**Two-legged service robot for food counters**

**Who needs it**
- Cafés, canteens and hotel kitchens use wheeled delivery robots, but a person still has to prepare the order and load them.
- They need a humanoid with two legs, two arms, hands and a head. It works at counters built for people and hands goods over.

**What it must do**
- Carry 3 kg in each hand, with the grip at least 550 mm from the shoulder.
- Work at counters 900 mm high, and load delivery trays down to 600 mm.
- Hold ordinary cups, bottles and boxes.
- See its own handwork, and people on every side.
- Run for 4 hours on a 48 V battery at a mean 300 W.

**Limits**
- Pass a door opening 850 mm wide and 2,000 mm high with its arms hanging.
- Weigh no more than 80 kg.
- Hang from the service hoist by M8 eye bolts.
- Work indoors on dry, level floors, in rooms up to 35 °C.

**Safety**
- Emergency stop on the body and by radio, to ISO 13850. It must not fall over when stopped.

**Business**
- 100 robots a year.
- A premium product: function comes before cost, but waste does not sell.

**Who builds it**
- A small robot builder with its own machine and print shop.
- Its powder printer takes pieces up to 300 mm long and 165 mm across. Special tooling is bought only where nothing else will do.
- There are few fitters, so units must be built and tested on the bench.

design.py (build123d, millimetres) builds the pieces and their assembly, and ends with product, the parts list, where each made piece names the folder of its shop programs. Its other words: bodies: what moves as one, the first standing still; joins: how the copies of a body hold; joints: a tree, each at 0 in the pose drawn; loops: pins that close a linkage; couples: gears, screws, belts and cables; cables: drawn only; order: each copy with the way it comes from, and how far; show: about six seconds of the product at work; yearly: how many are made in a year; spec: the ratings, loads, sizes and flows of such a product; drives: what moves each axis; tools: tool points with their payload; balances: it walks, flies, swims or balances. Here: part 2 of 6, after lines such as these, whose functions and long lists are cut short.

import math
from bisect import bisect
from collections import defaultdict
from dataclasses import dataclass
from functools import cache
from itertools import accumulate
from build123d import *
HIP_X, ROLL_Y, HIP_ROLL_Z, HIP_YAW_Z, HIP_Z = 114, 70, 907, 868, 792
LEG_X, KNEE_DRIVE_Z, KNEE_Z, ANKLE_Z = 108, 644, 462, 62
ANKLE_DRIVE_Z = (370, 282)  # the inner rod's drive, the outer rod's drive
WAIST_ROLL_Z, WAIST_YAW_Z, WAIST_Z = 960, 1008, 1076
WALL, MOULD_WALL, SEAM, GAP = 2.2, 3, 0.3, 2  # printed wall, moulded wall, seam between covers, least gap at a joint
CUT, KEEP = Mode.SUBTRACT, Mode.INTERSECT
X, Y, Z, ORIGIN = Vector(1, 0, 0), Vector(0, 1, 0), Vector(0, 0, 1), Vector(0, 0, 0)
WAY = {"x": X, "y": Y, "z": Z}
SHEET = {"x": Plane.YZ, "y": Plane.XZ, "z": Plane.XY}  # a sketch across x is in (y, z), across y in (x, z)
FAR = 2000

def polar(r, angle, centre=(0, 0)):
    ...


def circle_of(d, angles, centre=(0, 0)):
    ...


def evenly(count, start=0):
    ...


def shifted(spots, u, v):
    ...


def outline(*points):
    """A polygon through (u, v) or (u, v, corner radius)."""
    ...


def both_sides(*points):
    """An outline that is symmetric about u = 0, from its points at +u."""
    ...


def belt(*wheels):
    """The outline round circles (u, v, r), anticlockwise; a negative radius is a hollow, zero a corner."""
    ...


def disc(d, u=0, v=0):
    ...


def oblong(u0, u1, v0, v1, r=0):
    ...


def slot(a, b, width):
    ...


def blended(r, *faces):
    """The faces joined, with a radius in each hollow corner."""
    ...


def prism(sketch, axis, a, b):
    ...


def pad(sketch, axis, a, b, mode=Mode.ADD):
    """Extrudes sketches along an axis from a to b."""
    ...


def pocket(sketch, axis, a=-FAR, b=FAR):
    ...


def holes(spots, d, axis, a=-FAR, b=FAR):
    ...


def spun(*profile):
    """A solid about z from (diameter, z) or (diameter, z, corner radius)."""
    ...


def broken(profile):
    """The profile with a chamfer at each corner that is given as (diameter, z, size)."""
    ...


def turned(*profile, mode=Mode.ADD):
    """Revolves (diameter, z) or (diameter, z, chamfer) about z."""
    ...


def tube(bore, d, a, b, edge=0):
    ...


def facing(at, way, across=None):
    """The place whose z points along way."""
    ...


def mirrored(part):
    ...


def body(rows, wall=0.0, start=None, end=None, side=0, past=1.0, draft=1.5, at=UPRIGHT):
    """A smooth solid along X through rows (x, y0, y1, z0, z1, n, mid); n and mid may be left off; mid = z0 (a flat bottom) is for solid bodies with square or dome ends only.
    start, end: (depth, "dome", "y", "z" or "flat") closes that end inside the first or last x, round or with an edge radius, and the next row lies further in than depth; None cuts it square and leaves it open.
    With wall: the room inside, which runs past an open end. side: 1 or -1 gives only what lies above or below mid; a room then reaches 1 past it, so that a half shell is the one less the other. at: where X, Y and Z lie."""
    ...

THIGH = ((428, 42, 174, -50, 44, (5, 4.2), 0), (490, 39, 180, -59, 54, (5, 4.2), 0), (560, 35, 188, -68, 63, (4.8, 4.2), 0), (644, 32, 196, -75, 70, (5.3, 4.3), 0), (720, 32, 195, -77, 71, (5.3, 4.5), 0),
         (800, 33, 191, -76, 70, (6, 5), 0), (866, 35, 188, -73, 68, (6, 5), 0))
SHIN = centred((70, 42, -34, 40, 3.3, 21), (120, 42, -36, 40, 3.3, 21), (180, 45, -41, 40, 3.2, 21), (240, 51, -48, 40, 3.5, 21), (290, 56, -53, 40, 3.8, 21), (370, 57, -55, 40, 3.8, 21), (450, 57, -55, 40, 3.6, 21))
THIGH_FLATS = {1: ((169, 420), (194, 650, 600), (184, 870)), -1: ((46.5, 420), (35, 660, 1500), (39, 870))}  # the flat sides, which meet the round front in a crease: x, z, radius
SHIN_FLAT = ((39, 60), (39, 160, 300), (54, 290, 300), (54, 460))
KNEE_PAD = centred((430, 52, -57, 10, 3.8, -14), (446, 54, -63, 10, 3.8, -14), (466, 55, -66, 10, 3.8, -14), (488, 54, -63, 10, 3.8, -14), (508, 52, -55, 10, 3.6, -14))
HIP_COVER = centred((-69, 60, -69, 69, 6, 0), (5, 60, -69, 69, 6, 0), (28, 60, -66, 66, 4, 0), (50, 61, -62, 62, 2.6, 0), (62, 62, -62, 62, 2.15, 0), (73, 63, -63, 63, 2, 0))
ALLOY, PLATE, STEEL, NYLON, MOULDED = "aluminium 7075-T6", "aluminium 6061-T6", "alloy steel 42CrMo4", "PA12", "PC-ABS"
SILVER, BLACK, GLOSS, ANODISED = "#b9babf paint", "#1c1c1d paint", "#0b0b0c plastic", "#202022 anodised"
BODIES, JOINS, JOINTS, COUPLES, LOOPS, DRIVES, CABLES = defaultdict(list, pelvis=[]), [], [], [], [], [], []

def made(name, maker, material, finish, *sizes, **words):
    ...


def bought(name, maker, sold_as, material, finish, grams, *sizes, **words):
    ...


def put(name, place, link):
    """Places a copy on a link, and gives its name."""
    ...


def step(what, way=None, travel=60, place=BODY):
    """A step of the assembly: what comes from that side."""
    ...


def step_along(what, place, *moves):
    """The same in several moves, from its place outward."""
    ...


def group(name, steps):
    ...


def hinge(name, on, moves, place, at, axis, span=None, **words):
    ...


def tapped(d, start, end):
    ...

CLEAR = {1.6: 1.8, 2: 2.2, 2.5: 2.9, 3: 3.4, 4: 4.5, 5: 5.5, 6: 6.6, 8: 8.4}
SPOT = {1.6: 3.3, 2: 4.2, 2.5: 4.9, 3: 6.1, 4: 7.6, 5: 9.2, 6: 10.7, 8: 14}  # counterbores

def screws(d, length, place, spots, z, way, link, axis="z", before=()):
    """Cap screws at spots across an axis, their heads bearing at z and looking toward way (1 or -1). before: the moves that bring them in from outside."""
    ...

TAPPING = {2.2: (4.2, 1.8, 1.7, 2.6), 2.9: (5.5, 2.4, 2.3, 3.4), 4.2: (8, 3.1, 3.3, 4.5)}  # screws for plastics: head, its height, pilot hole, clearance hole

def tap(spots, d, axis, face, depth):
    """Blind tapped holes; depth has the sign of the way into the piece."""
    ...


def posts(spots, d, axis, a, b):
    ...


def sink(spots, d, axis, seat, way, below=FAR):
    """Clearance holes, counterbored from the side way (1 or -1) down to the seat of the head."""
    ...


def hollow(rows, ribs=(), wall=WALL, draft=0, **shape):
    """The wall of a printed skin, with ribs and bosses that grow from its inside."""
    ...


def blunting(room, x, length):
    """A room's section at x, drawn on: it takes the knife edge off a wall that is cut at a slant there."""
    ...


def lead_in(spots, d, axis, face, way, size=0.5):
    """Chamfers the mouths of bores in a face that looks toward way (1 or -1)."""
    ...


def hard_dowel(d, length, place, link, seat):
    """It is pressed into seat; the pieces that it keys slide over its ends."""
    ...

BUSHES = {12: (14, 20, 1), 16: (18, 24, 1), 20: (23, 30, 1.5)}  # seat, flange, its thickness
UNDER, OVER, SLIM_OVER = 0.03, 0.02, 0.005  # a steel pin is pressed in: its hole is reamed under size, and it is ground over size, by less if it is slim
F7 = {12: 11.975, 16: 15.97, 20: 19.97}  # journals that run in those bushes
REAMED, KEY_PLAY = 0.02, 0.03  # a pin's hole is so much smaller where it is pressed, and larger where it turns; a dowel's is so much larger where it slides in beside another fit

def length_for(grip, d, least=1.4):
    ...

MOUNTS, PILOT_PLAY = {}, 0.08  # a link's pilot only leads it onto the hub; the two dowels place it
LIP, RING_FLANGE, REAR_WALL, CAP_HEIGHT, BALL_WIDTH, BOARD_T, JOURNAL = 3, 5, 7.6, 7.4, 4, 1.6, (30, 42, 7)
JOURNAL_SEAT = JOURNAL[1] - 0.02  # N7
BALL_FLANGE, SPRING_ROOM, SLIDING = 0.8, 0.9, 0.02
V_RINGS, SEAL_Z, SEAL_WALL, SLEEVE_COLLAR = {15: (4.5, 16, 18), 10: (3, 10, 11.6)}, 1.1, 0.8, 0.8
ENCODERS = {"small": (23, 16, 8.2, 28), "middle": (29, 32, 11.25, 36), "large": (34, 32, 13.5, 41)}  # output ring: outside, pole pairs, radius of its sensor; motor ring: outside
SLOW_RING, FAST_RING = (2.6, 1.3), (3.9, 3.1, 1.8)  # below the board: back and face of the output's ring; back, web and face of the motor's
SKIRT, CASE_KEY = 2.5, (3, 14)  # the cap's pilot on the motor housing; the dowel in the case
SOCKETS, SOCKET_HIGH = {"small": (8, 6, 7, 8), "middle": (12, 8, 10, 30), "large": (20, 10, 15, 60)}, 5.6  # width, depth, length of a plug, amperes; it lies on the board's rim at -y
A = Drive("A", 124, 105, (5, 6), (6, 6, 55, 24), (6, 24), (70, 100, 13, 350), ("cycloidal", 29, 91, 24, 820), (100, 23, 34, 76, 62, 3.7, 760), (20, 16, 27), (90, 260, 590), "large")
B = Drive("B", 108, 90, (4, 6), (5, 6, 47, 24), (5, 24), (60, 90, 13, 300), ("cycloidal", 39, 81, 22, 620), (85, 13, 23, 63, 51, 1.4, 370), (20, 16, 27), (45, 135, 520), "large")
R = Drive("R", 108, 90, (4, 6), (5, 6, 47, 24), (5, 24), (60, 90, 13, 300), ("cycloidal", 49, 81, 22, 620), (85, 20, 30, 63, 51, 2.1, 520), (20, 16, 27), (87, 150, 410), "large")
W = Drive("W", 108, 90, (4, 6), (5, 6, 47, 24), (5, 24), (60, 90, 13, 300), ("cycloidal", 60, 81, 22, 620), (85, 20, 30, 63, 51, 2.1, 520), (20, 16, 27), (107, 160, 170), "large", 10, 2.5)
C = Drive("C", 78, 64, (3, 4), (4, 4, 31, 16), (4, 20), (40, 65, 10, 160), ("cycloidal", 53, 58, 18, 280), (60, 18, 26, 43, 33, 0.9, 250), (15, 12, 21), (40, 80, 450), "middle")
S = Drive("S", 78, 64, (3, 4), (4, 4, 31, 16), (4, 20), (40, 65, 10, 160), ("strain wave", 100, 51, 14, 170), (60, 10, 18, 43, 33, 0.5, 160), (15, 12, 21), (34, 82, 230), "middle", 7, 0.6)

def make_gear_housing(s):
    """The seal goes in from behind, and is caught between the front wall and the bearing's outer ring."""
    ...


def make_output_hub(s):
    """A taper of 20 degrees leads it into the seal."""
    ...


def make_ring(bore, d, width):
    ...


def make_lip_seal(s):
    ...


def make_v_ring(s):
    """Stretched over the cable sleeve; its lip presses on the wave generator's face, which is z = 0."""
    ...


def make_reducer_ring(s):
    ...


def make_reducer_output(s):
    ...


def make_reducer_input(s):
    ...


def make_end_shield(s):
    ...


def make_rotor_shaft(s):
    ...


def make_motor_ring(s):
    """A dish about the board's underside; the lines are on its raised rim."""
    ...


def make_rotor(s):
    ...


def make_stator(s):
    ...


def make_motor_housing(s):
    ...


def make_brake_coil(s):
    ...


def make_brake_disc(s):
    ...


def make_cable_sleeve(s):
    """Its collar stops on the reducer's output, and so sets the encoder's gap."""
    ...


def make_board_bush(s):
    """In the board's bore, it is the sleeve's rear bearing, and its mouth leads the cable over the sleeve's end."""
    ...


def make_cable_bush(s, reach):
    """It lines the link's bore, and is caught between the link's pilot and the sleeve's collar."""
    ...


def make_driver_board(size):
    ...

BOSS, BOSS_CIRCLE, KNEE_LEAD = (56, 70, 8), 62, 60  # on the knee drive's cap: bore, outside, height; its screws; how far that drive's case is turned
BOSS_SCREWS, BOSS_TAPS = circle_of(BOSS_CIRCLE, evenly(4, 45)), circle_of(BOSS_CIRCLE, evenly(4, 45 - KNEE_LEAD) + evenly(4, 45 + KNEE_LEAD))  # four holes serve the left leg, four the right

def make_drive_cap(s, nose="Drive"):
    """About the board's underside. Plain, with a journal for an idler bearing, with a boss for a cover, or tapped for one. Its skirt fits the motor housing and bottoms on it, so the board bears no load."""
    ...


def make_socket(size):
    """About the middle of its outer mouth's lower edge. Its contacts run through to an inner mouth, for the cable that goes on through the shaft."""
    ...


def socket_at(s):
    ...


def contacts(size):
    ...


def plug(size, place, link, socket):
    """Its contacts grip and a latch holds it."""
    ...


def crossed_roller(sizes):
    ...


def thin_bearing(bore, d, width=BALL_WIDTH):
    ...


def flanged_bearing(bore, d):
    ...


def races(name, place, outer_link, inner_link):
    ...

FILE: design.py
def drive(s, name, place, case, out, nose, clock, lined, goes_on):
    """Places a whole drive, its case on one link and its output on another, and gives its bench steps. The output stands turned by clock; where a cable leaves by it, a bush lines so much of the link."""
    def part(kind, maker, material, finish, link, like=s):
        made(f"{kind} {like.code}", maker, material, finish, like)
        return put(f"{kind} {like.code}", place * Rot(0, 0, clock * (link == out)), link)

    def unit(kind, maker, sold_as, material, finish, grams, link, **more):
        bought(f"{kind} {s.code}", maker, sold_as, material, finish, grams, s, **more)
        return put(f"{kind} {s.code}", place * Rot(0, 0, clock * (link == out)), link)

    def ring(kind, sold_as, material, finish, grams, bore, d, z, width, link):
        bought(f"{kind} {d:g}", make_ring, sold_as, material, finish, grams, bore, d, width)
        return put(f"{kind} {d:g}", place * Pos(0, 0, z), link)

    spin, front, wave = f"{name} rotor", B if s in (R, W) else s, s.wave
    reducer = f"{s.gear[0]} reducer, {'short cup' if wave else f'twin-disc, {s.gear[1] + 1} pins,'} hollow component set {s.gear[2]}, bores H6, {'' if wave else f'seat {s.front[1]} in the carrier, '}{s.gear[1]} to 1, {s.rating[0]} N m"
    motor = f"frameless torque motor {s.motor[0]} x {s.motor[1]}, bore {s.motor[4]}, 48 V, {s.motor[5]} N m, with thermistor"
    housing = part("Gear housing", make_gear_housing, ALLOY, ANODISED, case, front)
    hub = part("Output hub", make_output_hub, ALLOY, ANODISED, out, S if s is C else front)
    keys = [hard_dowel(*s.key, place * Rot(0, 0, clock) * Pos(*p, -s.key_out), out, hub) for p in s.key_spots]
    seal = put(bought(f"Lip seal {s.rollers + 2.3:g}", make_lip_seal, f"slim lip seal {s.rollers - 2:g} x {s.rollers + 2:g} x {LIP - SEAL_Z:g}", "rubber NBR", "black rubber", 1, s), place, case)
    rollers = races(crossed_roller(s.bearing), place * Pos(0, 0, LIP), case, out)
    threads = [tapped(s.output[0], (*p, s.hub_z), (*p, s.hub_z + s.boss)) for p in s.output_spots]
    gear_ring = unit("Circular spline" if wave else "Pin ring", make_reducer_ring, reducer, "alloy steel" if wave else "aluminium, hardened steel pins", "grey steel", s.gear[4] * (0.52 if wave else 0.24), case)
    gear_out = unit("Flexspline" if wave else "Disc carrier", make_reducer_output, reducer, "alloy steel", "bright steel", s.gear[4] * (0.24 if wave else 0.68), out, threads=threads)
    gear_in = unit("Wave generator" if wave else "Eccentric", make_reducer_input, reducer, "bearing steel", "bright steel", s.gear[4] * (0.24 if wave else 0.08), spin)
    sleeve = part("Cable sleeve", make_cable_sleeve, PLATE, "aluminium", out)
    shield = part("End shield", make_end_shield, PLATE, "aluminium", case, front)
    balls = [races(kind, place * Pos(0, 0, z), case, spin) for kind, z in ((thin_bearing(*s.front), s.front_z), (flanged_bearing(s.shaft[0], s.shaft[2]), s.rear_z))]
    spring = ring("Wave spring", f"wave spring washer for a bearing of {s.front[1]}, free height 2, {s.front[1]} N at {SPRING_ROOM}", "spring steel", "blackened steel", s.front[1] / 60, s.spring_bore, s.front[1] - 0.3, s.front_z - SPRING_ROOM, SPRING_ROOM, case)
    if wave:
        v_ring = put(bought(f"V-ring {s.sleeve:g}", make_v_ring, f"V-ring axial seal for a shaft of {s.sleeve:g}, fitted width {V_RINGS[s.shaft[0]][0]}", "rubber NBR", "black rubber", s.sleeve / 25, s), place * Pos(0, 0, s.tip_z), out)
        JOINS.append([v_ring, sleeve, "press"])
    else:
        pilot = races(thin_bearing(*s.front), place * Pos(0, 0, s.tip_z), out, spin)
    shaft = part("Rotor shaft", make_rotor_shaft, ALLOY, "aluminium", spin)
    rotor = unit("Rotor", make_rotor, motor, "steel ring with neodymium magnets", "nickel", s.motor[6] * 0.3, spin)
    stator = unit("Stator", make_stator, motor, "laminated silicon steel, potted copper", "copper", s.motor[6] * 0.7, case)
    barrel = part("Motor housing", make_motor_housing, ALLOY, ANODISED, case)
    slow_d, poles, _, fast_d = ENCODERS[s.board]
    fast = put(bought(f"Motor encoder ring {fast_d}", make_motor_ring, f"reflective optical encoder ring {fast_d}, incremental with index", "aluminium", "bright steel", fast_d / 18, s), place * Pos(0, 0, s.board_z), spin)
    slow = ring("Output encoder ring", f"magnetic encoder ring {slow_d}, nonius tracks of {poles} and {poles - 1} pole pairs, absolute 18 bit", "steel, bonded ferrite", "blackened steel", slow_d ** 2 / 200,
                s.nose + 0.04, slow_d, s.board_z - SLOW_RING[0], SLOW_RING[0] - SLOW_RING[1], out)
    made(f"Driver board {s.board}", make_driver_board, "FR4", "green", s.board)
    board = put(f"Driver board {s.board}", place * Pos(0, 0, s.board_z), case)
    guide = put(made(f"Board bush {s.board}", make_board_bush, "PA6", "white plastic", s), place * Pos(0, 0, s.board_z), case)
    wide, deep, *_ = SOCKETS[s.board]
    socket = put(bought(f"Socket {s.board}", make_socket, f"keyed feed-through board socket {wide}, {contacts(s.board)}, surface mount", "PA6, brass", "yellow plastic", wide / 8, s.board), place * socket_at(s), case)
    onward = [step_along(plug(s.board, place * socket_at(s) * Pos(0, deep, 0) * Rot(0, 0, 180), case, socket), place, Y * deep / 2, Z * 20)] if goes_on else []
    like = S if s is C else front
    cap = put(made(f"{nose} cap {like.code}", make_drive_cap, ALLOY, ANODISED, like, nose), place * Pos(0, 0, s.board_z), case)
    JOINS.extend([[seal, housing, "press"], [rollers[0], housing, "press"], [rollers[1], hub, "press"], [gear_out, hub, "press"], *([key, gear_out, "glue"] for key in keys), [sleeve, gear_out, "glue"], [gear_in, shaft, "press"], [rotor, shaft, "glue"],
                  [stator, barrel, "glue"], [balls[1][0], barrel, "press"], [balls[0][1], shaft, "press"], [balls[1][1], shaft, "press"], [fast, shaft, "glue"], [slow, sleeve, "glue"], [guide, board, "glue"], [socket, board, "solder"]])
    back, ahead = (lambda what: step(what, Z, s.length, place)), (lambda what: step(what, -Z, s.length, place))
    spindle, shell = [step(shaft), (back if s.web_z < s.stack_z else ahead)(rotor)], [step(barrel), ahead(balls[1])]
    for p in s.case_key_spots:
        key = hard_dowel(*CASE_KEY, place * Pos(*p, (s.gear_z + s.seat - CASE_KEY[1]) / 2), case, barrel)
        JOINS.append([key, gear_ring, "glue"])
        shell.append(ahead(key))
    if s.brake:
        brake = f"spring-applied brake, slim, hollow, bore H6, {s.holds:g} N m, 24 V, solder pins"
        coil = unit("Brake coil", make_brake_coil, brake, "steel, copper coil", "zinc steel", s.barrel * s.barrel * s.brake / 680, case)
        plate = unit("Brake disc", make_brake_disc, brake, "aluminium, friction lining", "grey steel", s.barrel / 6, spin)
        JOINS.extend([[coil, barrel, "glue"], [plate, shaft, "press"]])
        spindle.append(back(plate))
        shell.append(ahead(coil))
    # The spindle is pressed into its rear bearing while the motor is still off the gears: an anvil reaches the inner ring, and later the shaft, through the housing's recess
    spindle.append(ahead(balls[0]))
    shell += [ahead(stator), ahead(f"@{name} spindle"), ahead(spring), ahead(shield), ahead(gear_in)]
    if not wave:
        JOINS.append([pilot[1], shaft, "press"])
        shell.append(ahead(pilot))
    tie_z = s.seat - s.tie - 0.2
    steps = [group(f"{name} spindle", spindle), group(f"{name} motor", shell), group(f"{name} hub", [step(hub), ahead(keys)]),
             step(housing), back(seal), back(rollers), ahead(f"@{name} hub"), back(gear_ring), back(gear_out), step(sleeve, -Z, s.length + 10, place), *([back(v_ring)] if wave else []), back(f"@{name} motor"),
             screws(s.tie, length_for(tie_z - s.flange_z, s.tie), place, s.tie_spots, tie_z, 1, case), back(fast), back(slow), back(board), back(guide), back(socket), *onward, back(cap), screws(2, 10, place, s.cap_spots, s.length - 2.2, 1, case)]
    if lined:
        steps.append(ahead(put(made(f"Cable bush {s.output[3]}x{lined}", make_cable_bush, NYLON, "white plastic", s, lined), place, out)))
    hinge(spin, case, spin, place, (0, 0, s.stack_z), Z)
    MOUNTS[name] = s, place, cap, case, out, socket
    return group(f"{name} drive", steps), (spin, [stator, rotor], [gear_in, gear_out])


def driven(s, name, place, case, out, axis, span=None, nose="Drive", clock=0, works=None, lead=0, lined=0, goes_on=False, **words):
    """A drive that turns a joint about +1 or -1 times its own z; with works, a crank that moves that joint through a link. lead turns its case, and so its socket. goes_on: a cable leaves by the cap's middle."""
    bench, (spin, motor, gears) = drive(s, name, place * Rot(0, 0, lead), case, out, nose, clock - lead, lined, goes_on or bool(lined))
    hinge(name, case, out, place, (0, 0, LIP + s.bearing[2] / 2), Z * axis, span)
    COUPLES.append({"follows": spin, "drive": name, "ratio": -axis * s.gear[1], "between": gears, "unit": True})
    DRIVES.append({"joint": works or name, "by": motor, "rated": s.rating[0], "peak": s.rating[1], "speed": s.rating[2], "brake": bool(s.brake), **words})
    return bench


def mount_screws(s, place, plate, link, *before, spots=None):
    """From behind, through a bracket of that thickness and the whole stack, into the gear housing."""
    return screws(s.mount[0], length_for(s.seat + plate - s.flange_z, s.mount[0]), place, spots or s.mount_spots, s.seat + plate, 1, link, before=before)


def girder_screws(s, place, ring, girder, link):
    """The same where those at the sides pass through girders."""
    return [mount_screws(s, place, plate, link, spots=[p for p in s.mount_spots if (abs(p[0]) > 1) == beside]) for plate, beside in ((ring, False), (girder, True))]


def output_screws(s, place, link, grip):
    """From the front, through that thickness of the link and through the hub, into the reducer's output."""
    return screws(s.output[0], length_for(grip + s.hub_z, s.output[0], 1), place, s.output_spots, -grip, -1, link)


def on_sheet(spots, place, axis):
    """Spots round a drive at place, as they lie in a sketch across that axis."""
    return [tuple(SHEET[axis].to_local_coords((place * Pos(*p, 0)).position))[:2] for p in spots]


def across(place):
    """The axis along which a drive lies, where its output face is, which way its body extends, and its middle in a sketch."""
    way = (place * Pos(0, 0, 1)).position - place.position
    axis = max(WAY, key=lambda k: abs(WAY[k].dot(way)))
    return axis, place.position.dot(WAY[axis]), round(way.dot(WAY[axis])), on_sheet([(0, 0)], place, axis)[0]


def output_face(s, place, thickness, grip=None):
    """Features of a link that bears on a drive's output: pilot, cable bore, holes for screws and dowels."""
    axis, face, way, middle = across(place)
    add(place * spun(*broken([(0, 0), (s.output[3] - PILOT_PLAY, 0), (s.output[3] - PILOT_PLAY, 2, 0.4), (0, 2)])))
    span = sorted((face + 2 * way, face - thickness * way))
    holes([middle], s.link_bore, axis, *span)
    holes(on_sheet(s.output_spots, place, axis), CLEAR[s.output[0]], axis, *span)
    holes(on_sheet(s.key_spots, place, axis), s.key[0] + KEY_PLAY, axis, *sorted((face, face - max(thickness, s.key_out + 2) * way)))
    if grip:
        holes(on_sheet(s.output_spots, place, axis), SPOT[s.output[0]], axis, *sorted((face - grip * way, face - thickness * way)))


def mount_face(s, place, thickness):
    """Features of a ring that carries a drive by its shoulder: pilot bore with its lead-in, holes for screws and dowel."""
    axis, face, way, _ = across(place)
    span = sorted((face + s.seat * way, face + (s.seat + thickness) * way))
    add(place * spun((0, s.seat), (s.barrel + 1, s.seat), (s.barrel, s.seat + 0.5), (s.barrel, s.seat + thickness), (0, s.seat + thickness)), mode=CUT)
    holes(on_sheet(s.mount_spots, place, axis), CLEAR[s.mount[0]], axis, *span)
    if s.case_key_spots:
        holes(on_sheet(s.case_key_spots, place, axis), CASE_KEY[0] + KEY_PLAY, axis, *span)


# ---------------------------------------------------------------- moulded half shells
@dataclass(frozen=True)
class Moulding:
    """The half of a skin on one side (-1 front, 1 rear), pulled along y."""
    rows: tuple
    side: int
    windows: list  # cut from outside
    notches: list  # cut into the parting edge
    bosses: list
    pilots: list = ()  # blind holes in the bosses
    trims: list = ()  # cut across the pull; the parting follows them
    gate: tuple = None  # x, z on the rim


GATE_RELIEF = (8, 0.6)  # a rim is cut back opposite the other half's gate, and so clears its stub: length, depth


def gate_relief(gate, side):
    (x, z), (length, depth) = gate, GATE_RELIEF
    return prism(oblong(x - 6, x + 6, z - length / 2, z + length / 2), "y", *sorted((-side, side * depth)))


def cone(x, z, y0, d0, y1, d1):
    return Solid.make_cone(d0 / 2, d1 / 2, abs(y1 - y0), Plane((x, y0, z), z_dir=Y * (y1 - y0)))


def drafted(sketch, side):
    """A window that widens toward the cavity."""
    return Solid.extrude_taper((Plane.XZ * sketch).translate(Y * -side * 2), Y * side * 100, -0.8, flip_inner=False)


def screw_bosses(spots, face, d):
    """Bosses of a front shell that end at face, and their pilot holes, from (x, z, depth of the hole)."""
    pilot, outside = TAPPING[d][2], 2 * d + 0.6
    return ([cone(x, z, face_y, outside, face_y - 50, outside + 1.8) for (x, z, _), face_y in zip(spots, face)],
            [cone(x, z, face_y + 1, pilot + 0.02, face_y - depth, pilot - 0.02 * depth) for (x, z, depth), face_y in zip(spots, face)])


def screw_wells(spots, face, d):
    """Wells of a rear shell for screws that come from outside: their walls, and what is cut from them."""
    return ([cone(x, z, face, SPOT[d] + 4, face + 70, SPOT[d] + 6.8) for x, z in spots],
            [cone(x, z, face + 3, SPOT[d], face + 73, SPOT[d] + 2.8).fuse(cone(x, z, face - 0.5, CLEAR[d], face + 3, CLEAR[d] + 0.2)) for x, z in spots])


def bevel(rows, window, along, width, way=-Y, depth=1.8):
    """What slopes the front half of a skin down to the edge of a window that is seen from the side way. along tells which of the window's edges, by their bounds."""
    edge, skin, count = Wire([e for e in window.edges() if along(e.bounding_box())]), body(rows, side=-1), 24
    spot = (SHEET["x"] if way.X else SHEET["y"]).from_local_coords
    height = lambda p: max(hit.dot(way) for hit, _ in skin.find_intersection_points(Axis(spot(p), way)))
    sections = []
    for k in range(count + 1):
        here, out = edge.position_at(k / count), edge.tangent_at(k / count).cross(Z)
        out *= math.copysign(1, out.dot(here - window.center()))
        inner, outer, deep = here - out * 1.5, here + out * (width + 2), (depth + 0.9) * min(1, min(k, count - k) / 3) ** 0.7 - 0.5
        near, far = height(inner), height(outer)
        sections.append(Wire.make_polygon([spot(p) + way * h for p, h in ((inner, near - deep), (outer, far + 0.5), (outer, max(near, far) + 12), (inner, max(near, far) + 12))]))
    return Solid.make_loft(sections)


def flat_side(line, out, side, parting=0, inset=0):
    """All beyond a flat side of a half shell, toward out (1 or -1) along x; it leans in from the parting by the draft. With inset, that and its wall."""
    face, pull = outline(*[(p[0] - out * inset, *p[1:]) for p in line], (line[-1][0] + out * 40, line[-1][1]), (line[0][0] + out * 40, line[0][1])), Vector(-out * math.tan(math.radians(1.5)), side, 0)
    return Solid.extrude((Plane.XZ * face).translate(Y * parting - pull * 2), pull * 100)


def half_shell(m):
    room = body(m.rows, MOULD_WALL, side=m.side)
    with BuildPart() as shell:
        add(body(m.rows, side=m.side))
        add(room.cut(*m.bosses), mode=CUT)
        for cutter in (*m.windows, *m.trims, *m.notches, *m.pilots):
            add(cutter, mode=CUT)
    return shell.part


# ---------------------------------------------------------------- pelvis and hips
PELVIS_FRONT, PELVIS_WEB, HIP_DRUM_R, HUMP_R, FOOT_T = 84, 10, 68, 60, 8
PELVIS_REAR = ROLL_Y + B.seat + PELVIS_WEB
HIP_ROLL = facing((HIP_X, ROLL_Y, HIP_ROLL_Z), Y, Z) * Rot(0, 0, 90)
WAIST_ROLL = facing((0, ROLL_Y, WAIST_ROLL_Z), Y, Z) * Rot(0, 0, 90)
ROLL_TURN = Rot(0, 0, 90)  # two of the links' screws lie level with the axis, and their dowels above and below it
HIP_YAW = facing((HIP_X, 0, HIP_YAW_Z), Z, X)
PLATE_T, PLATE_IN, PLATE_OUT = 8, 59.5, 156.5  # thigh plates: thickness, and their faces that look at each other
HIP_PITCH = facing((PLATE_OUT, 0, HIP_Z), -X, Z)
IMU_SCREWS = [(-16, 898), (16, 898)]
PELVIS_BACK, PELVIS_SPLIT, LEG_CABLE_IN = {"hip": 167, "middle": 173}, 56, (64.5, 156)
PELVIS_SCREWS = {"middle": [(-42, 911), (42, 911)], "hip": circle_of(122, (60, 300, 205), (HIP_X, HIP_ROLL_Z))}


def pelvis_outline(inset=0):
    valley, arch = (73, HIP_ROLL_Z + HIP_DRUM_R + 20), (32, 868)
    half = [(*arch, -20 - inset), (HIP_X, HIP_ROLL_Z, HIP_DRUM_R - inset), (*valley, -20 - inset)]
    return belt(*half, (0, WAIST_ROLL_Z, HUMP_R - inset), *[(-x, z, r) for x, z, r in half[::-1]])


def make_pelvis():
    drives = [HIP_ROLL, Pos(-2 * HIP_X, 0, 0) * HIP_ROLL, WAIST_ROLL]
    with BuildPart() as pelvis:
        pad(pelvis_outline(), "y", PELVIS_FRONT, PELVIS_REAR)
        chamfer(pelvis.edges().group_by(Axis.Y)[0], 4)
        for place, gap in zip(drives, (5, 5, 1)):
            holes([across(place)[3]], B.od + 2 * gap, "y", 0, ROLL_Y + B.seat)
            mount_face(B, place * ROLL_TURN, PELVIS_WEB)
        tap(IMU_SCREWS, 2.5, "y", PELVIS_REAR, -8.5)
        tap(PELVIS_SCREWS["middle"] + [(s * x, z) for s in (1, -1) for x, z in PELVIS_SCREWS["hip"]], 3, "y", PELVIS_REAR, -8.5)
    return pelvis.part


def make_pelvis_cover(which):
    spots, back = PELVIS_SCREWS[which], PELVIS_BACK[which]
    with BuildPart() as cover:
        pad(pelvis_outline(), "y", PELVIS_REAR, back)
        fillet(cover.edges().group_by(Axis.Y)[-1], 3)
        pocket(pelvis_outline(WALL), "y", PELVIS_REAR, back - WALL)
        pad([disc(10.4, *p) for p in spots], "y", PELVIS_REAR, back - 1)
        sink(spots, 3, "y", PELVIS_REAR + 4, 1)
        pad(oblong(*((-PELVIS_SPLIT, PELVIS_SPLIT) if which == "middle" else (PELVIS_SPLIT + SEAM, 200)), 800, 1100), "y", 0, 200, KEEP)
        x, z = (HIP_X + 4, HIP_ROLL_Z) if which == "hip" else (0, WAIST_ROLL_Z)
        pocket([slot((x - 24, z + v), (x + 24, z + v), 4) for v in range(-32, 33, 8)], "y", back - WALL, back)  # vents over the roll drive
        if which == "hip":  # the leg's cable comes in by a notch that is open to the seam, and is tied to the bar beside it
            pocket([slot(LEG_CABLE_IN, (50, LEG_CABLE_IN[1]), 9), oblong(61, 67, LEG_CABLE_IN[1] - 10, LEG_CABLE_IN[1] - 8)], "z", WAIST_ROLL_Z, 1000)
    return cover.part


DRUM_D, DRUM_Z, DRUM_SEAM, ROLL_RING_T = 130, (865.5, 959), 922, 9
DRUM_SCREW_ANGLES = (-10, 190, 270)
DRUM_SCREWS = circle_of(117, DRUM_SCREW_ANGLES, (HIP_X, 0))
WAY_D, WAY_WIDE, ROLL_WAY, YAW_WAY = 7, 13, 58.3, HIP_Z + 64.4  # the oval holes for the leg's cable, and where they lie in the two brackets
ROLL_FOOT, GIRDER_T, CHANNEL = (40, 36), 25, 19.5  # half width and half height of the foot; ring and girders together; half the gap between the girders, for the driver


def oval_way(u=0, v=0, wall=0):
    return slot((u - (WAY_WIDE - WAY_D) / 2, v), (u + (WAY_WIDE - WAY_D) / 2, v), WAY_D - 2 * wall)


def make_oval_liner(length):
    with BuildPart() as liner:
        pad(oval_way(), "z", 0, length)
        pocket(oval_way(wall=0.8), "z")
    return liner.part


def way_liner(place, length, link, bracket):
    name = bought(f"Cable liner {length}", make_oval_liner, f"oval silicone tube {WAY_WIDE} x {WAY_D} x 0.8, cut to {length}", "silicone", "black rubber", 0.3, length)
    JOINS.append([put(name, place, link), bracket, "glue"])
    return JOINS[-1][0]


def girders(x, r, half, start):
    """Seen from above: two girders that run from the foot of a roll bracket round the drive that it carries, as far as start."""
    foot = ROLL_Y - FOOT_T
    return (belt((x, 0, r), (x + half, foot, 0), (x - half, foot, 0)) - oblong(x - 70, x + 70, -70, start) - oblong(x - CHANNEL, x + CHANNEL, -70, foot, 3.3)).faces()


def make_hip_roll_bracket():
    """Girders above the ring and ribs below it take the leg's pitch moment into the foot."""
    seat, foot, (half, high) = HIP_YAW_Z + B.seat, ROLL_Y - FOOT_T, ROLL_FOOT
    with BuildPart() as bracket:
        pad(oblong(HIP_X - half, HIP_X + half, HIP_ROLL_Z - high, HIP_ROLL_Z + high, 5), "y", foot, ROLL_Y)
        (left, right, front), ring = ((*p, 3.8) for p in DRUM_SCREWS), (HIP_X, 0, B.od / 2 + 0.5)
        pad(belt(left, (HIP_X + half, foot, 0), (HIP_X - half, foot, 0), right, ring, front, ring), "z", seat, seat + ROLL_RING_T)
        pad(girders(HIP_X, 53.4, half, -34), "z", seat, seat + GIRDER_T)
        pad((oblong(HIP_X - half, HIP_X + half, 40, foot) - oblong(HIP_X - half + 7, HIP_X + half - 7, 0, foot, 5) - disc(B.od + 2, HIP_X, 0)).faces(), "z", HIP_ROLL_Z - high + 9, seat)
        output_face(B, HIP_ROLL * ROLL_TURN, FOOT_T)
        mount_face(B, HIP_YAW, GIRDER_T)
        holes(DRUM_SCREWS, TAPPING[2.2][3], "z", seat, seat + ROLL_RING_T)
        pocket(oval_way(HIP_X, ROLL_WAY), "z", seat, seat + ROLL_RING_T)
        holes([(HIP_X, HIP_ROLL_Z)], B.link_bore, "y", ROLL_WAY, foot)  # the bore runs on into the cable's way
    return bracket.part


def make_hip_drum(upper):
    """The cover of the yaw drive, parted along a stepped seam."""
    low, top = DRUM_Z
    seat, spots = HIP_YAW_Z + B.seat, [(u - HIP_X, v) for u, v in DRUM_SCREWS]
    below = outline((-80, low - 1), (80, low - 1), (80, DRUM_SEAM - 9), (29, DRUM_SEAM - 9), (22, DRUM_SEAM), (-80, DRUM_SEAM))
    with BuildPart() as drum:
        add(spun((DRUM_D - 2 * WALL, low), (DRUM_D, low), (DRUM_D, top, 2.5), (0, top), (0, top - WALL), (DRUM_D - 2 * WALL, top - WALL)))
        dip = prism(below, "y", -80, -24).fuse(prism(oblong(-80, 80, low - 1, DRUM_SEAM), "y", -24, 80))
        if upper:
            add(Pos(0, 0, SEAM) * dip, mode=CUT)
            pad([disc(9.6, *p) for p in spots], "z", seat + ROLL_RING_T + SEAM, top - 1)
            pad([disc(7, *p) for p in spots], "z", seat + ROLL_RING_T, top - 1)
            holes(spots, TAPPING[2.2][3], "z")
            holes(spots, 4.8, "z", seat + ROLL_RING_T + 2)
        else:
            add(dip, mode=KEEP)
            pad([slot(polar(58.7, a), polar(60.5, a), 7.6) for a in DRUM_SCREW_ANGLES], "z", seat - 10, seat)
            holes(spots, TAPPING[2.2][2], "z")
        pocket(oblong(-ROLL_FOOT[0] - 7, ROLL_FOOT[0] + 7, HIP_ROLL_Z - ROLL_FOOT[1] - 1, HIP_ROLL_Z + ROLL_FOOT[1] + 1, 8), "y", 30, 80)
    return drum.part


PITCH_RING_T, HIP_COVER_X = 10, (PLATE_IN + GAP, PLATE_OUT - GAP)
HIP_COVER_SCREW = (PLATE_OUT - A.seat - PITCH_RING_T / 2, 9)
HIP_TAB_SCREW, YAW_FOOT_HALF = (38, 52), 37.5  # from the pitch axis

def make_hip_yaw_bracket():
    """Two ribs round the drive's housing take the leg's roll moment into the foot."""
    x, bottom, ring, foot, half = PLATE_OUT - A.seat, HIP_Z - A.od / 2 - 1, (0, HIP_Z, A.od / 2), HIP_YAW_Z - FOOT_T, YAW_FOOT_HALF
    with BuildPart() as bracket:
        pad(belt((HIP_X - 2, 0, 34), (x - PITCH_RING_T, -half, 0), (HIP_X + 26, 8 - half, 8), (HIP_X + 26, half - 8, 8), (x - PITCH_RING_T, half, 0)), "z", foot, HIP_YAW_Z)
        pad(belt((17, bottom, 0), ring, (half, foot, 0), (-half, foot, 0), ring, (-17, bottom, 0)), "x", x - PITCH_RING_T, x)
        pad((oblong(-half, half, HIP_Z + 49, foot) - oblong(-31, 31, HIP_Z, foot, 3.3) - disc(A.od + 1, 0, HIP_Z)).faces(), "x", x, HIP_X + 24)
        output_face(B, HIP_YAW, FOOT_T)
        mount_face(A, HIP_PITCH * ROLL_TURN, PITCH_RING_T)
        pocket(oval_way(0, YAW_WAY), "x", x - PITCH_RING_T, x)
        holes([(HIP_X, 0)], B.link_bore, "z", YAW_WAY, foot)  # the bore runs on into the cable's way
        tap([(HIP_COVER_SCREW[0], s * HIP_COVER_SCREW[1]) for s in (1, -1)], 3, "z", bottom, 8)
        tap([(s * HIP_TAB_SCREW[0], HIP_Z + HIP_TAB_SCREW[1]) for s in (1, -1)], 3, "x", x - PITCH_RING_T, 8)
    return bracket.part


@cache
def make_hip_cover():
    """The front half of the pitch housing, about the hip's middle. It is screwed on at its bottom, and by a tab near its top."""
    spot, bottom, face, (y, z) = [(HIP_COVER_SCREW[0] - HIP_X, -HIP_COVER_SCREW[1])], -A.od / 2 - 1, PLATE_OUT - A.seat - PITCH_RING_T - HIP_X, HIP_TAB_SCREW
    with BuildPart() as cover:
        add(hollow(HIP_COVER, [*posts(spot, 11, "z", -80, bottom), prism(belt((-y, z, 5), (-80, z + 9, 0), (-80, z - 16, 0)), "x", face - 3, face)], start=(69, "y"), side=-1))
        pocket(slot((0, -12), (0, -4), 146), "x", HIP_COVER_X[1] - HIP_X)
        pocket(slot((0, -12), (0, -4), 146), "x", -FAR, HIP_COVER_X[0] - HIP_X)
        add(blunting(body(HIP_COVER, WALL, draft=0, start=(69, "y"), side=-1), HIP_COVER_X[0] - HIP_X + 0.8, -0.8), mode=CUT)
        pocket(disc(A.od + 1.5), "x", 0, 50)
        sink(spot, 3, "z", bottom - 2, -1, 3)
        holes([(-y, z)], CLEAR[3], "x", face - 3, face)
        holes([(-y, z)], 7, "x", -FAR, face - 3)  # for that screw and its driver
    return cover.part


def make_hip_cover_mirrored():
    return mirrored(make_hip_cover())


# ---------------------------------------------------------------- thigh and knee
# Two plates and three bridges carry the knee drive
# The lever's arm is never under 15.8, so the drive's peak torque puts 16.5 kN in the link at most, and a full squat 4.6 kN. A cradle takes three quarters of that from the inner plate into the drive's case, by two dowels at 130 MPa.
KNEE_HUB_X, KNEE_LEVER, LEVER_ANGLE, CRANK_T, FRAME_T, KNEE_BUSH = 88, 44, -66, 10, 24, 10
KNEE_PIN, EYE_T, EYE_R, EYE_X = 16, 11, 14, {"crank": 77, "lever": 85}  # the link's eyes: pin, thickness, radius, and their faces toward the pins' roots
KNEE_JOURNAL, LEVER_COLLAR = EYE_T + 1.2, LEG_X - FRAME_T / 2 - EYE_X["lever"] - 1
AXLE_SEAT, AXLE_COLLAR, AXLE_GAP = 20.5, 23, (PLATE_OUT - PLATE_IN - FRAME_T) / 2 - BUSHES[20][2] - 0.2
KNEE_DRIVE = facing((KNEE_HUB_X, 0, KNEE_DRIVE_Z), X, Z)
KNEE_CRANK = KNEE_DRIVE * Rot(0, 0, LEVER_ANGLE - 90)
LEVER_PIN, CRANK_PIN = polar(KNEE_LEVER, LEVER_ANGLE, (0, KNEE_Z)), polar(KNEE_LEVER, LEVER_ANGLE, (0, KNEE_DRIVE_Z))
BRIDGES, BRIDGE = ((-42, 545), (-54, 703.5), (51, 714)), 10  # middles, and thickness along y
THIGH_FRONT_SCREWS = ((LEG_X + 32, 545, 14), (LEG_X, 545, 16), (LEG_X - 32, BRIDGES[1][1], 13))
THIGH_REAR_SCREWS = [(LEG_X - 16, 714), (LEG_X + 16, 714)]
CAP_D, CAP_X = 80, 195
THIGH_GATES, PIN_SLOT = {-1: (36, 690), 1: (36, 674)}, 0.3  # the gates of the front and the rear shell; the outer pin's room each way
SHELL_PINS, JUNCTION_Z, JUNCTION, JUNCTION_SCREWS = [(47.5, 515), (173.5, 515)], 731, (44, 20, 12), [(-17, 0), (17, 0)]
CRADLE_CIRCLE, CRADLE_KEY, CRADLE_T = 112, (6, 45), KNEE_HUB_X + 1 - PLATE_IN
CRADLE_SCREWS, CRADLE_DOWELS = circle_of(A.pcd, (30, 90, 150)), circle_of(CRADLE_CIRCLE, (60, 120))  # about the drive, in front of the crank
PILLARS = on_sheet(CRADLE_SCREWS, KNEE_DRIVE, "x")


def make_thigh_plate(outer):
    x = PLATE_OUT if outer else PLATE_IN - PLATE_T
    (low_y, low_z), (front_y, front_z), (rear_y, rear_z) = BRIDGES
    waist = (0, KNEE_DRIVE_Z, A.od / 2 + (0 if outer else 1))
    with BuildPart() as plate:
        pad(belt((0, KNEE_Z, 21), (32, 560, -11), *[waist] * outer, (rear_y, rear_z, 7), (0, HIP_Z, 46), (-56, 737, -22), (front_y, front_z, 7), waist, (low_y, low_z, 7), (-46, 505, -22)), "x", x, x + PLATE_T)
        if outer:
            output_face(A, HIP_PITCH * ROLL_TURN, PLATE_T)
            mount_face(A, Pos(PLATE_OUT - KNEE_HUB_X - A.seat, 0, 0) * KNEE_DRIVE, PLATE_T)
            holes(shifted(JUNCTION_SCREWS, 0, JUNCTION_Z), 3, "x")
        else:
            holes([(0, HIP_Z)], JOURNAL_SEAT, "x", x + 1, x + PLATE_T)
            holes([(0, HIP_Z)], JOURNAL[1] - 4, "x")
            lead_in([(0, HIP_Z)], JOURNAL_SEAT, "x", x + PLATE_T, 1)
            pocket([outline((-10, 674, 9), (30, 676, 9), (38, 718, 9), (24, 756, 9), (-24, 756, 9), (-24, 716, 9)), outline((-8, 584, 9), (12, 584, 9), (28, 662, 9), (-38, 658, 9), (-38, 626, 9))], "x")
            sink(PILLARS, 5, "x", x + PLATE_T / 2, -1)
            holes(on_sheet(CRADLE_DOWELS, KNEE_DRIVE, "x"), CRADLE_KEY[0] + KEY_PLAY, "x")
        pocket(slot((-4, 510), (-8, 556), 22), "x")
        holes([(0, KNEE_Z)], BUSHES[20][0], "x")
        lead_in([(0, KNEE_Z)], BUSHES[20][0], "x", *((x, -1) if outer else (x + PLATE_T, 1)))
        sink(BRIDGES, 5, "x", x + PLATE_T / 2, 1 if outer else -1)
    return plate.part


def make_knee_spacer():
    with BuildPart() as spacer:
        turned((A.barrel, 0, 0.5), (A.od, 0, 0.5), (A.od, PLATE_OUT - KNEE_HUB_X - A.seat, 0.5), (A.barrel, PLATE_OUT - KNEE_HUB_X - A.seat, 0.5))
        holes(A.mount_spots + circle_of(A.pcd, evenly(6, 12) + evenly(6, -12)), CLEAR[A.mount[0]], "z")
    return spacer.part


def make_thigh_bridge():
    half = (PLATE_OUT - PLATE_IN) / 2
    with BuildPart() as bridge:
        Box(2 * half, BRIDGE, 12)
        holes([(-32, 0), (0, 0), (32, 0)], TAPPING[2.9][3], "y")
        holes([(-16, 0), (16, 0)], 3, "y")
        for s in (1, -1):
            tap([(0, 0)], 5, "x", s * half, -s * 12.5)
    return bridge.part


def make_knee_crank(stock=0):
    """About its drive, the arm along x; the link's pin is one piece with it. stock: left on for grinding."""
    pin = F7[KNEE_PIN] + stock
    with BuildPart() as crank:
        pad(belt((0, 0, 34), (KNEE_LEVER, 0, EYE_R)), "z", -CRANK_T, 0)
        add(Pos(KNEE_LEVER, 0, -CRANK_T) * spun(*broken([(0, -KNEE_JOURNAL), (pin, -KNEE_JOURNAL, 0.5), (pin, 0), (0, 0)])))
        output_face(A, Location(), CRANK_T, 3)
        tap([(KNEE_LEVER, 0)], 4, "z", -CRANK_T - KNEE_JOURNAL, 9)
    return crank.part


def make_knee_lever_pin(stock=0):
    """The link's journal lies below z = 0. A screw in its far end draws its collar against the shin's frame."""
    shank, journal, end = 20 + OVER + stock, F7[KNEE_PIN] + stock, LEVER_COLLAR + FRAME_T - 0.5
    with BuildPart() as pin:
        turned((0, end - 16), (8, end - 16), (8, end), (shank, end, 0.5), (shank, LEVER_COLLAR), (29, LEVER_COLLAR), (29, 0, 2), (journal, 0, 0.6), (journal, -KNEE_JOURNAL, 0.4),
               (4, -KNEE_JOURNAL), (4, 9 - KNEE_JOURNAL), (0, 9 - KNEE_JOURNAL))
    return pin.part


def make_knee_link():
    """From its lower eye up. It is waisted where it passes the knee's axle, and steps aside below the crank."""
    length, low, high, half = KNEE_DRIVE_Z - KNEE_Z, EYE_X["lever"], EYE_X["crank"], 11
    side = [(0, 0, EYE_R), (25.5, 40, -20), (half - 8, 78, 8), (half + 12, length - 26, -12)]
    with BuildPart() as link:
        pad(belt(*side, (0, length, EYE_R), *[(-y, z, r) for y, z, r in side[:0:-1]]), "x", high - EYE_T, low)
        pocket(oblong(-20, 20, 97, 2 * length), "x", high, low)
        pocket(oblong(-20, 20, -20, 85), "x", high - EYE_T, low - 15)
        pocket(oblong(-20, 20, -20, EYE_R), "x", high - EYE_T, low - EYE_T)
        holes([(0, 0), (0, length)], BUSHES[KNEE_PIN][0], "x")
        for z, face in ((0, low), (length, high)):
            lead_in([(0, z)], BUSHES[KNEE_PIN][0], "x", face, 1)
    return link.part


def make_sleeve(bore, d, length):
    with BuildPart() as sleeve:
        turned((bore, 0, 0.3), (d, 0, 0.3), (d, length, 0.3), (bore, length, 0.3))
    return sleeve.part


def make_knee_cradle():
    """A curved wall that joins three pillars and the two bosses between them."""
    wall = (disc(A.pcd + 5) - disc(A.pcd - 7)) & outline((0, 0), polar(150, 30), polar(150, 150))
    with BuildPart() as cradle:
        pad(blended(5, wall.faces()[0], *[disc(13, *p) for p in CRADLE_SCREWS + CRADLE_DOWELS]), "z", 0, CRADLE_T)
        holes(CRADLE_SCREWS, CLEAR[5], "z")
        holes(CRADLE_DOWELS, CRADLE_KEY[0] - REAMED, "z")
    return cradle.part


def make_knee_axle(stock=0):
    """From the inner face of the shin's frame. Its journal passes freely through the frame, and its collar stops it."""
    journal, seat, reach, collar = F7[20] + stock, AXLE_SEAT + OVER + stock, (PLATE_OUT - PLATE_IN - FRAME_T) / 2 + KNEE_BUSH, FRAME_T + AXLE_GAP
    with BuildPart() as axle:
        turned((11, -reach), (journal, -reach, 0.8), (journal, 0), (seat, 0.8), (seat, FRAME_T), (AXLE_COLLAR, FRAME_T), (AXLE_COLLAR, collar), (journal, collar), (journal, FRAME_T + reach, 0.8), (11, FRAME_T + reach))
    return axle.part


def make_knee_axle_spacer():
    return make_sleeve(20.1, AXLE_COLLAR, AXLE_GAP)


def thigh_moulding(side):
    lip, ear = (711, 736)[side > 0], 63
    hip_window = drafted(oblong(45.6, 179.4, lip + 0.8, 900, 24), side)
    knee_window = drafted(oblong(52.4, 163.6, 400, 504.2, 36) if side < 0 else oblong(51.4, 164.6, 400, 605.2, 14), side)
    ears = prism(oblong(-99, 99, 755, 900), "x", 0, 250).cut(prism(belt((0, HIP_Z + 6, ear), (-82, 730, 0), (78, 730, 0)), "x", -1, 251))
    knee = prism(outline((-70, 400), (70, 400), (70, 505), (34, 452, 40), (0, 429, 36), (-36, 447, 40), (-70, 480)), "x", 0, 250)
    notches = [prism(disc(CAP_D + 2 * SEAM, 0, KNEE_DRIVE_Z), "x", 170, 250), gate_relief(THIGH_GATES[-side], side)]
    flats, walls = ([flat_side(line, out, side, inset=inset) for out, line in THIGH_FLATS.items()] for inset in (0, MOULD_WALL))
    walls += [cone(x, z, 0, 5.6, side * 70, 6.6) for x, z in SHELL_PINS]  # two pins line the halves up at the knee
    pin_holes = [cone(x, z, -side, 2.55 + 0.05 * side, side * 9, 2.5 + 0.05 * side) for x, z in SHELL_PINS]
    if side > 0:  # the outer one is a slot, which takes up the halves' unequal shrinkage
        x, z = SHELL_PINS[1]
        pin_holes[1] = Solid.make_loft([(Plane.XZ * slot((x - PIN_SLOT, z), (x + PIN_SLOT, z), d)).translate(Y * y).outer_wire() for y, d in ((-1, 2.6), (9, 2.55))], ruled=True)
    if side < 0:
        bosses, pilots = screw_bosses(THIGH_FRONT_SCREWS, [y - BRIDGE / 2 for y in (BRIDGES[0][0], BRIDGES[0][0], BRIDGES[1][0])], 2.9)
        bevels = [bevel(THIGH, oblong(56, 169, lip, 900, 18), lambda edge: edge.max.Y < 740, 9), bevel(THIGH, oblong(54, 162, 400, 503.4, 36), lambda edge: edge.min.Y > 460, 7)]
        return Moulding(THIGH, side, [*bevels, *flats, hip_window, knee_window], notches, bosses + walls, pilots + pin_holes, [ears, knee], THIGH_GATES[side])
    bosses, wells = screw_wells(THIGH_REAR_SCREWS, BRIDGES[2][0] + BRIDGE / 2, 3)
    rod_room = Solid.extrude_taper((Plane.XZ * oblong(20, 70, 490, 604.4, 14)).translate(Y * 42), Y * 58, -4, flip_inner=False)  # for the inner ankle rod in a squat
    return Moulding(THIGH, side, [*flats, hip_window, knee_window, *wells], notches, bosses + walls, pin_holes, [ears, knee, rod_room], THIGH_GATES[side])


@cache
def make_thigh_shell(side):
    return half_shell(thigh_moulding(side))


LINER_SCREWS = [(-16, BRIDGES[1][1]), (16, BRIDGES[1][1])]


def make_thigh_liner():
    """The guard under the hip, about the leg's middle."""
    y, z = BRIDGES[1][0] - BRIDGE / 2, BRIDGES[1][1]
    line, half = ((-66, 711), (-30, 709, 80), (20, 712, 60), (42, 723, 60), (60, 731)), (PLATE_OUT - PLATE_IN) / 2 - 0.5
    with BuildPart() as liner:
        pad(outline(*line, *[(p[0], p[1] + WALL, *p[2:]) for p in line[::-1]]), "x", -half, half)
        pad(oblong(-22, 22, z - 5, 712), "y", y - 3, y)
        holes(LINER_SCREWS, CLEAR[3], "y")
    return liner.part


def make_thigh_cap():
    high = CAP_X - KNEE_HUB_X - A.length
    with BuildPart() as cap:
        turned((0, high), (CAP_D, high, 1.5), (CAP_D, SEAM), (CAP_D - 2 * WALL, SEAM), (CAP_D - 2 * WALL, high - WALL), (0, high - WALL))
        tube(BOSS[0] - 2, BOSS[1] + 2, BOSS[2], high - 1)
        sink(BOSS_SCREWS, 2.5, "z", high - 2.5, 1)
    return cap.part


# ---------------------------------------------------------------- shin, ankle and foot, about the leg's middle
SHIN_WEB, CRANK, ROD_X, ROD_BALL, FORK_TOP = 6, 55, 55, 10, 128
ANKLE_DRIVES = [facing((s * (SHIN_WEB / 2 + C.seat), 0, z), -X * s, Y) for s, z in zip((-1, 1), ANKLE_DRIVE_Z)]
SHIN_SCREWS, SHIN_SCREW_Y = ((0, 326, 12), (0, 170, 14)), (-39, -22)
PAD_SCREWS, PAD_Y = [(0, 444)], -29
FORK_SCREWS, FORK_X, CROSS, ANKLE_PIN_X = [(0, -7), (0, 7)], (23, 32), (22, 13, 11), 7.5
PIN_SEATS = (11, 13)  # below and above the ankle's journals, so that no journal is forced through a seat


def make_shin_frame():
    half, (upper, lower) = FRAME_T / 2, ANKLE_DRIVE_Z
    with BuildPart() as frame:
        pad(blended(8, belt((0, upper, 45), (*LEVER_PIN, 18), (0, KNEE_Z, 19)), disc(90, 0, lower),
                    outline((-15, FORK_TOP - 3), (15, FORK_TOP - 3), (15, 170, 40), (30, 252), (36, lower), (36, upper), (0, KNEE_Z + 12), (PAD_Y, KNEE_Z - 8, 8), (PAD_Y, 410), (SHIN_SCREW_Y[0], upper), (SHIN_SCREW_Y[0], lower), (SHIN_SCREW_Y[1], 215, 40), (SHIN_SCREW_Y[1], 156, 20))), "x", -half, half)
        for s in (1, -1):
            holes([(0, upper), (0, lower)], C.od + 2, "x", *sorted((s * SHIN_WEB / 2, s * half)))
        for z in ANKLE_DRIVE_Z:
            holes([(0, z)], C.barrel, "x")
            holes(circle_of(C.pcd, evenly(4, 45), (0, z)), CLEAR[3], "x")
            holes([(0, z - C.pcd / 2)], CASE_KEY[0] + KEY_PLAY, "x")
        pocket(slot((-3, 192), (0, 222), 20), "x")
        for spot, d, way in (((0, KNEE_Z), AXLE_SEAT - UNDER, 1), (LEVER_PIN, 20 - UNDER, -1)):
            holes([spot], d, "x")
            lead_in([spot], d, "x", way * half, way)
        tap(FORK_SCREWS, 6, "z", FORK_TOP - 3, 18)
        for (x, z, _), y in zip(SHIN_SCREWS, SHIN_SCREW_Y):
            holes([(x, z)], TAPPING[2.9][3], "y")
            holes([(x, z)], 6.5, "y", y + 11)
        holes(PAD_SCREWS, TAPPING[2.9][3], "y")
        holes(PAD_SCREWS, 6.5, "y", PAD_Y + 11)
    return frame.part


KNEE_PAD_OUTLINE = ((26, 433, 50), (53, 444, 14), (53, 502, 34))
KNEE_PAD_CHEEK = ((-53, 494, 20), (-38, 474, 20), (-27, 470), (-27, 450), (-40, 446.5, 20), (-53, 439, 6))  # its sides end here, where they are still 1.3 thick: y, z, radius


def shin_moulding():
    top = prism(both_sides((26, 432.4, 50), (70, 450.3), (70, 470)), "y", -99, 99)
    ankle = prism(outline((-60, 60), (30, 60), (30, 83.4), (8, 84.8, 20), (-22, 118, 25), (-60, 124)), "x", -60, 60)
    knee = prism(outline((-30, 470), (-30, 440), (-10, 430, 30), (30, 388), (30, 470)), "x", -60, 60)
    rod_room = prism(outline((30, 385), (16, 360, 20), (16, 235, 20), (30, 195)), "x", -60, 60)  # the outer rod swings forward to here
    flats, walls = ([flat_side([(out * p[0], *p[1:]) for p in SHIN_FLAT], out, -1, SHIN[0][6], inset) for out in (1, -1)] for inset in (0, MOULD_WALL))
    bosses, pilots = screw_bosses(SHIN_SCREWS, SHIN_SCREW_Y, 2.9)
    return Moulding(SHIN, -1, [*flats, top], [knee, rod_room], bosses + walls, pilots, [ankle])


def make_shin_shell():
    return half_shell(shin_moulding())


def make_knee_pad():
    with BuildPart() as knee:
        add(hollow(KNEE_PAD, [prism(oblong(-16, 16, 438, 450, 2), "y", -80, PAD_Y + 3)], 3, side=-1))
        pad(both_sides(*KNEE_PAD_OUTLINE), "y", -80, 0, KEEP)
        for span in ((20, 70), (-70, -20)):
            pocket(outline((0, 420), (0, 520), (-53, 520), *KNEE_PAD_CHEEK, (-53, 420)), "x", *span)
        pocket(oblong(-FRAME_T / 2 - 0.3, FRAME_T / 2 + 0.3, 400, 520), "y", PAD_Y, 0)  # it straddles the frame
        tap(PAD_SCREWS, TAPPING[2.9][2], "y", PAD_Y, -10)
    return knee.part


def make_ankle_crank():
    with BuildPart() as crank:
        pad(belt((0, 0, 22), (CRANK, 0, 7)), "z", -6, 0)
        pad(disc(11, CRANK, 0), "z", SHIN_WEB / 2 + C.seat - ROD_X + ROD_BALL / 2, -6)
        output_face(C, Location(), 6, 2.5)
        holes([(CRANK, 0)], 6, "z")
    return crank.part


# A rod has a right-hand end above and a left-hand end below, so turning its bar sets its length, 3 each way; two nuts lock it.
ROD_D, ROD_END, ROD_SHANK, ROD_START, ROD_HOLE, ROD_NUT = 12.7, 22, 18, 26.5, 20, 3  # from the ball's middle: the end's shoulder, the bar


def make_ankle_rod(drive_z):
    length = drive_z - ANKLE_Z - 2 * ROD_START
    with BuildPart() as bar:
        pad(disc(ROD_D), "z", 0, length)
        tap([(0, 0)], 6, "z", 0, ROD_HOLE)
        tap([(0, 0)], 6, "z", length, -ROD_HOLE)
    return bar.part


def make_rod_end():
    """Its bore along x, its shank toward +z."""
    with BuildPart() as eye:
        pad(disc(20), "x", -2.5, 2.5)
        turned((0, 8.5), (5, 8.5), (8, 14), (ROD_D + 1, ROD_END - 2), (ROD_D + 1, ROD_END), (6, ROD_END), (6, ROD_END + ROD_SHANK), (0, ROD_END + ROD_SHANK))
        Sphere(6.53, mode=CUT)
    return eye.part


def make_rod_nut():
    with BuildPart() as nut:
        pad(outline(*circle_of(10 / math.cos(math.pi / 6), evenly(6))), "z", 0, ROD_NUT)
        turned((6, 0), (10, 0), (12, 0.6), (12, ROD_NUT - 0.6), (10, ROD_NUT), (6, ROD_NUT), mode=KEEP)
    return nut.part


def rod_end(at, hand, link, ball_link):
    """With its lock nut; hand is that of their thread."""
    name, more = (" left-hand", {"hand": hand}) if hand == "left" else ("", {})
    sold_as = f"male rod end M6, {hand}-hand, bore 6, high misalignment 24 degrees"
    bought(f"Rod end{name}", make_rod_end, sold_as, "alloy steel", "blackened steel", 18, threads=[{**tapped(6, (0, 0, ROD_END), (0, 0, ROD_END + ROD_SHANK)), "male": True, **more}])
    bought(f"Rod end ball{name}", make_rod_ball, sold_as, "bearing steel", "chrome", 6)
    bought(f"Lock nut{name}", make_rod_nut, f"thin hexagon nut M6, {hand}-hand", "steel", "blackened steel", 1.4, threads=[{**tapped(6, (0, 0, 0), (0, 0, ROD_NUT)), **more}])
    return [put(f"Rod end{name}", at, link), put(f"Rod end ball{name}", at, ball_link)], put(f"Lock nut{name}", at * Pos(0, 0, ROD_START - ROD_NUT), link)


def make_rod_ball():
    with BuildPart() as ball:
        Sphere(6.5)
        Box(ROD_BALL, 20, 20, mode=KEEP)
        holes([(0, 0)], 6.05, "x")
    return ball.part


def make_ankle_fork():
    with BuildPart() as fork:
        pad(belt((0, ANKLE_Z, 15), (15, FORK_TOP, 0), (-15, FORK_TOP, 0)), "x", -FORK_X[1], FORK_X[1])
        pocket(oblong(-FORK_X[0], FORK_X[0], 0, FORK_TOP - 15, 8), "y")
        pocket(oblong(-FRAME_T / 2 - 0.03, FRAME_T / 2 + 0.03, FORK_TOP - 3, FORK_TOP + 1), "y")
        holes([(0, ANKLE_Z)], 14, "x")
        holes(FORK_SCREWS, CLEAR[6], "z")
    return fork.part


def make_ankle_cross():
    x, y, z = CROSS
    with BuildPart() as cross:
        pad(oblong(-x + 0.1, x - 0.1, -z, z, 4), "y", -y, y)
        for axis, d, face in (("y", BUSHES[12][0], y), ("x", PIN_SEATS[0] - UNDER, x - 0.1)):
            holes([(0, 0)], d, axis)
            for s in (1, -1):
                lead_in([(0, 0)], d, axis, s * face, s)
    return cross.part


def make_ankle_pin(stock=0):
    """Its shoulder stops on the cross. The thread in its head takes a puller."""
    seat, journal, shoulder, grip = PIN_SEATS[0] + SLIM_OVER + stock, F7[12] + stock, CROSS[0] - 0.1 - ANKLE_PIN_X, FORK_X[1] + 0.2 - ANKLE_PIN_X
    with BuildPart() as pin:
        turned((0, 0), (seat, 0, 0.5), (seat, shoulder), (journal, shoulder), (journal, grip), (21, grip), (21, grip + 3, 0.8), (6, grip + 3), (6, grip - 7), (0, grip - 7))
    return pin.part


def make_roll_pin(stock=0):
    """About the ankle's middle, its head toward the toes. The thread in its head takes a puller."""
    (rear, front), journal, (inner, outer) = (d + SLIM_OVER + stock for d in PIN_SEATS), F7[12] + stock, LUG_Y
    with BuildPart() as pin:
        turned((0, 1 - outer), (rear, 1 - outer, 0.5), (rear, 0.2 - inner), (journal, 1 - inner), (journal, inner), (front, inner + 0.8), (front, outer), (18, outer), (18, outer + 3, 0.8),
               (6, outer + 3), (6, outer - 7), (0, outer - 7))
    return pin.part


SOLE_T, FOOT_PLATE_T, LUG_Y = 8, 9, (14.1, 23)
BRACKET_SCREWS, COVER_SCREWS, TOE_SCREWS = [(0, -14), (0, 10), (0, 40)], [(-30, 30), (30, 30), (-14, -52), (14, -52)], [(0, -100)]
TOE_OUTLINE = ((0, -143), (37, -141, 12), (39, -105, 60), (24, -66, 18), (0, -66))
TOE_RIM = 3
HEEL_SEAT, HEEL_FIT = 16, (-16, 13)  # the heel shaft's ground seat, from and to. Walking swings its stress there by 63 MPa each way; the drives' peak at the end of the range gives 290


def make_foot_bracket():
    base = SOLE_T + FOOT_PLATE_T
    with BuildPart() as bracket:
        pad(belt((-13, base, 0), (13, base, 0), (0, ANKLE_Z, 13)), "y", -LUG_Y[1], 0)
        pad(belt((0, base, 0), (50, base, 0), (CRANK, ANKLE_Z, HEEL_SEAT / 2 + 5), (0, ANKLE_Z + 11, 0)), "x", -13, 13)
        pocket([oblong(-LUG_Y[0], LUG_Y[0], base + 16, 99, 6), oblong(30, 43, base + 18, ANKLE_Z - 5, 6)], "x")
        holes([(0, ANKLE_Z)], PIN_SEATS[0] - UNDER, "y", 0, LUG_Y[1] + 3)
        holes([(0, ANKLE_Z)], PIN_SEATS[1] - UNDER, "y", -FAR, 0)
        lead_in([(0, ANKLE_Z)], PIN_SEATS[1] - UNDER, "y", -LUG_Y[1], -1)
        holes([(CRANK, ANKLE_Z)], HEEL_SEAT - UNDER, "x")
        for s in (1, -1):
            lead_in([(CRANK, ANKLE_Z)], HEEL_SEAT - UNDER, "x", s * 13, s)
        tap(BRACKET_SCREWS, 6, "z", base, 13)
    return bracket.part


def make_heel_shaft(stock=0):
    """It tapers from its seat to both balls."""
    end, seat = ROD_X - ROD_BALL / 2, HEEL_SEAT + SLIM_OVER + stock
    with BuildPart() as shaft:
        turned((6, -end), (8.4, -end), (12, 12 - end), (seat, HEEL_FIT[0]), (seat, HEEL_FIT[1]), (HEEL_SEAT + 2, HEEL_FIT[1]), (HEEL_SEAT + 2, 15), (HEEL_SEAT - 0.5, 19), (12, end - 12), (8.4, end), (6, end), (6, end - 15), (0, end - 15), (0, 15 - end), (6, 15 - end))
    return shaft.part


def make_foot_plate():
    with BuildPart() as plate:
        pad(both_sides((27, -147, 8), (40, -120, 40), (36, -88, 30), (22, -66, 20), (22, -22, 20), (43, 10, 24), (38, 48, 20), (18, 64, 14)), "z", SOLE_T, SOLE_T + FOOT_PLATE_T)
        pocket([oblong(-26, 26, -138, -110, 8), *[slot((s * 26, 4), (s * 26, 16), 16) for s in (1, -1)]], "z")
        holes(BRACKET_SCREWS, CLEAR[6], "z")
        holes(COVER_SCREWS + TOE_SCREWS, TAPPING[2.9][3], "z")
    return plate.part


def make_sole():
    with BuildPart() as sole:
        pad(both_sides((39, -162, 8), (50, -126, 60), (46, -86, 20), (27, -68, 16), (27, -24, 16), (48, -8, 16), (53, 22, 60), (44, 58, 30), (18, 75, 24)), "z", 0, SOLE_T)
        holes(BRACKET_SCREWS, 12, "z")
        holes(COVER_SCREWS + TOE_SCREWS, 8, "z")
    return sole.part
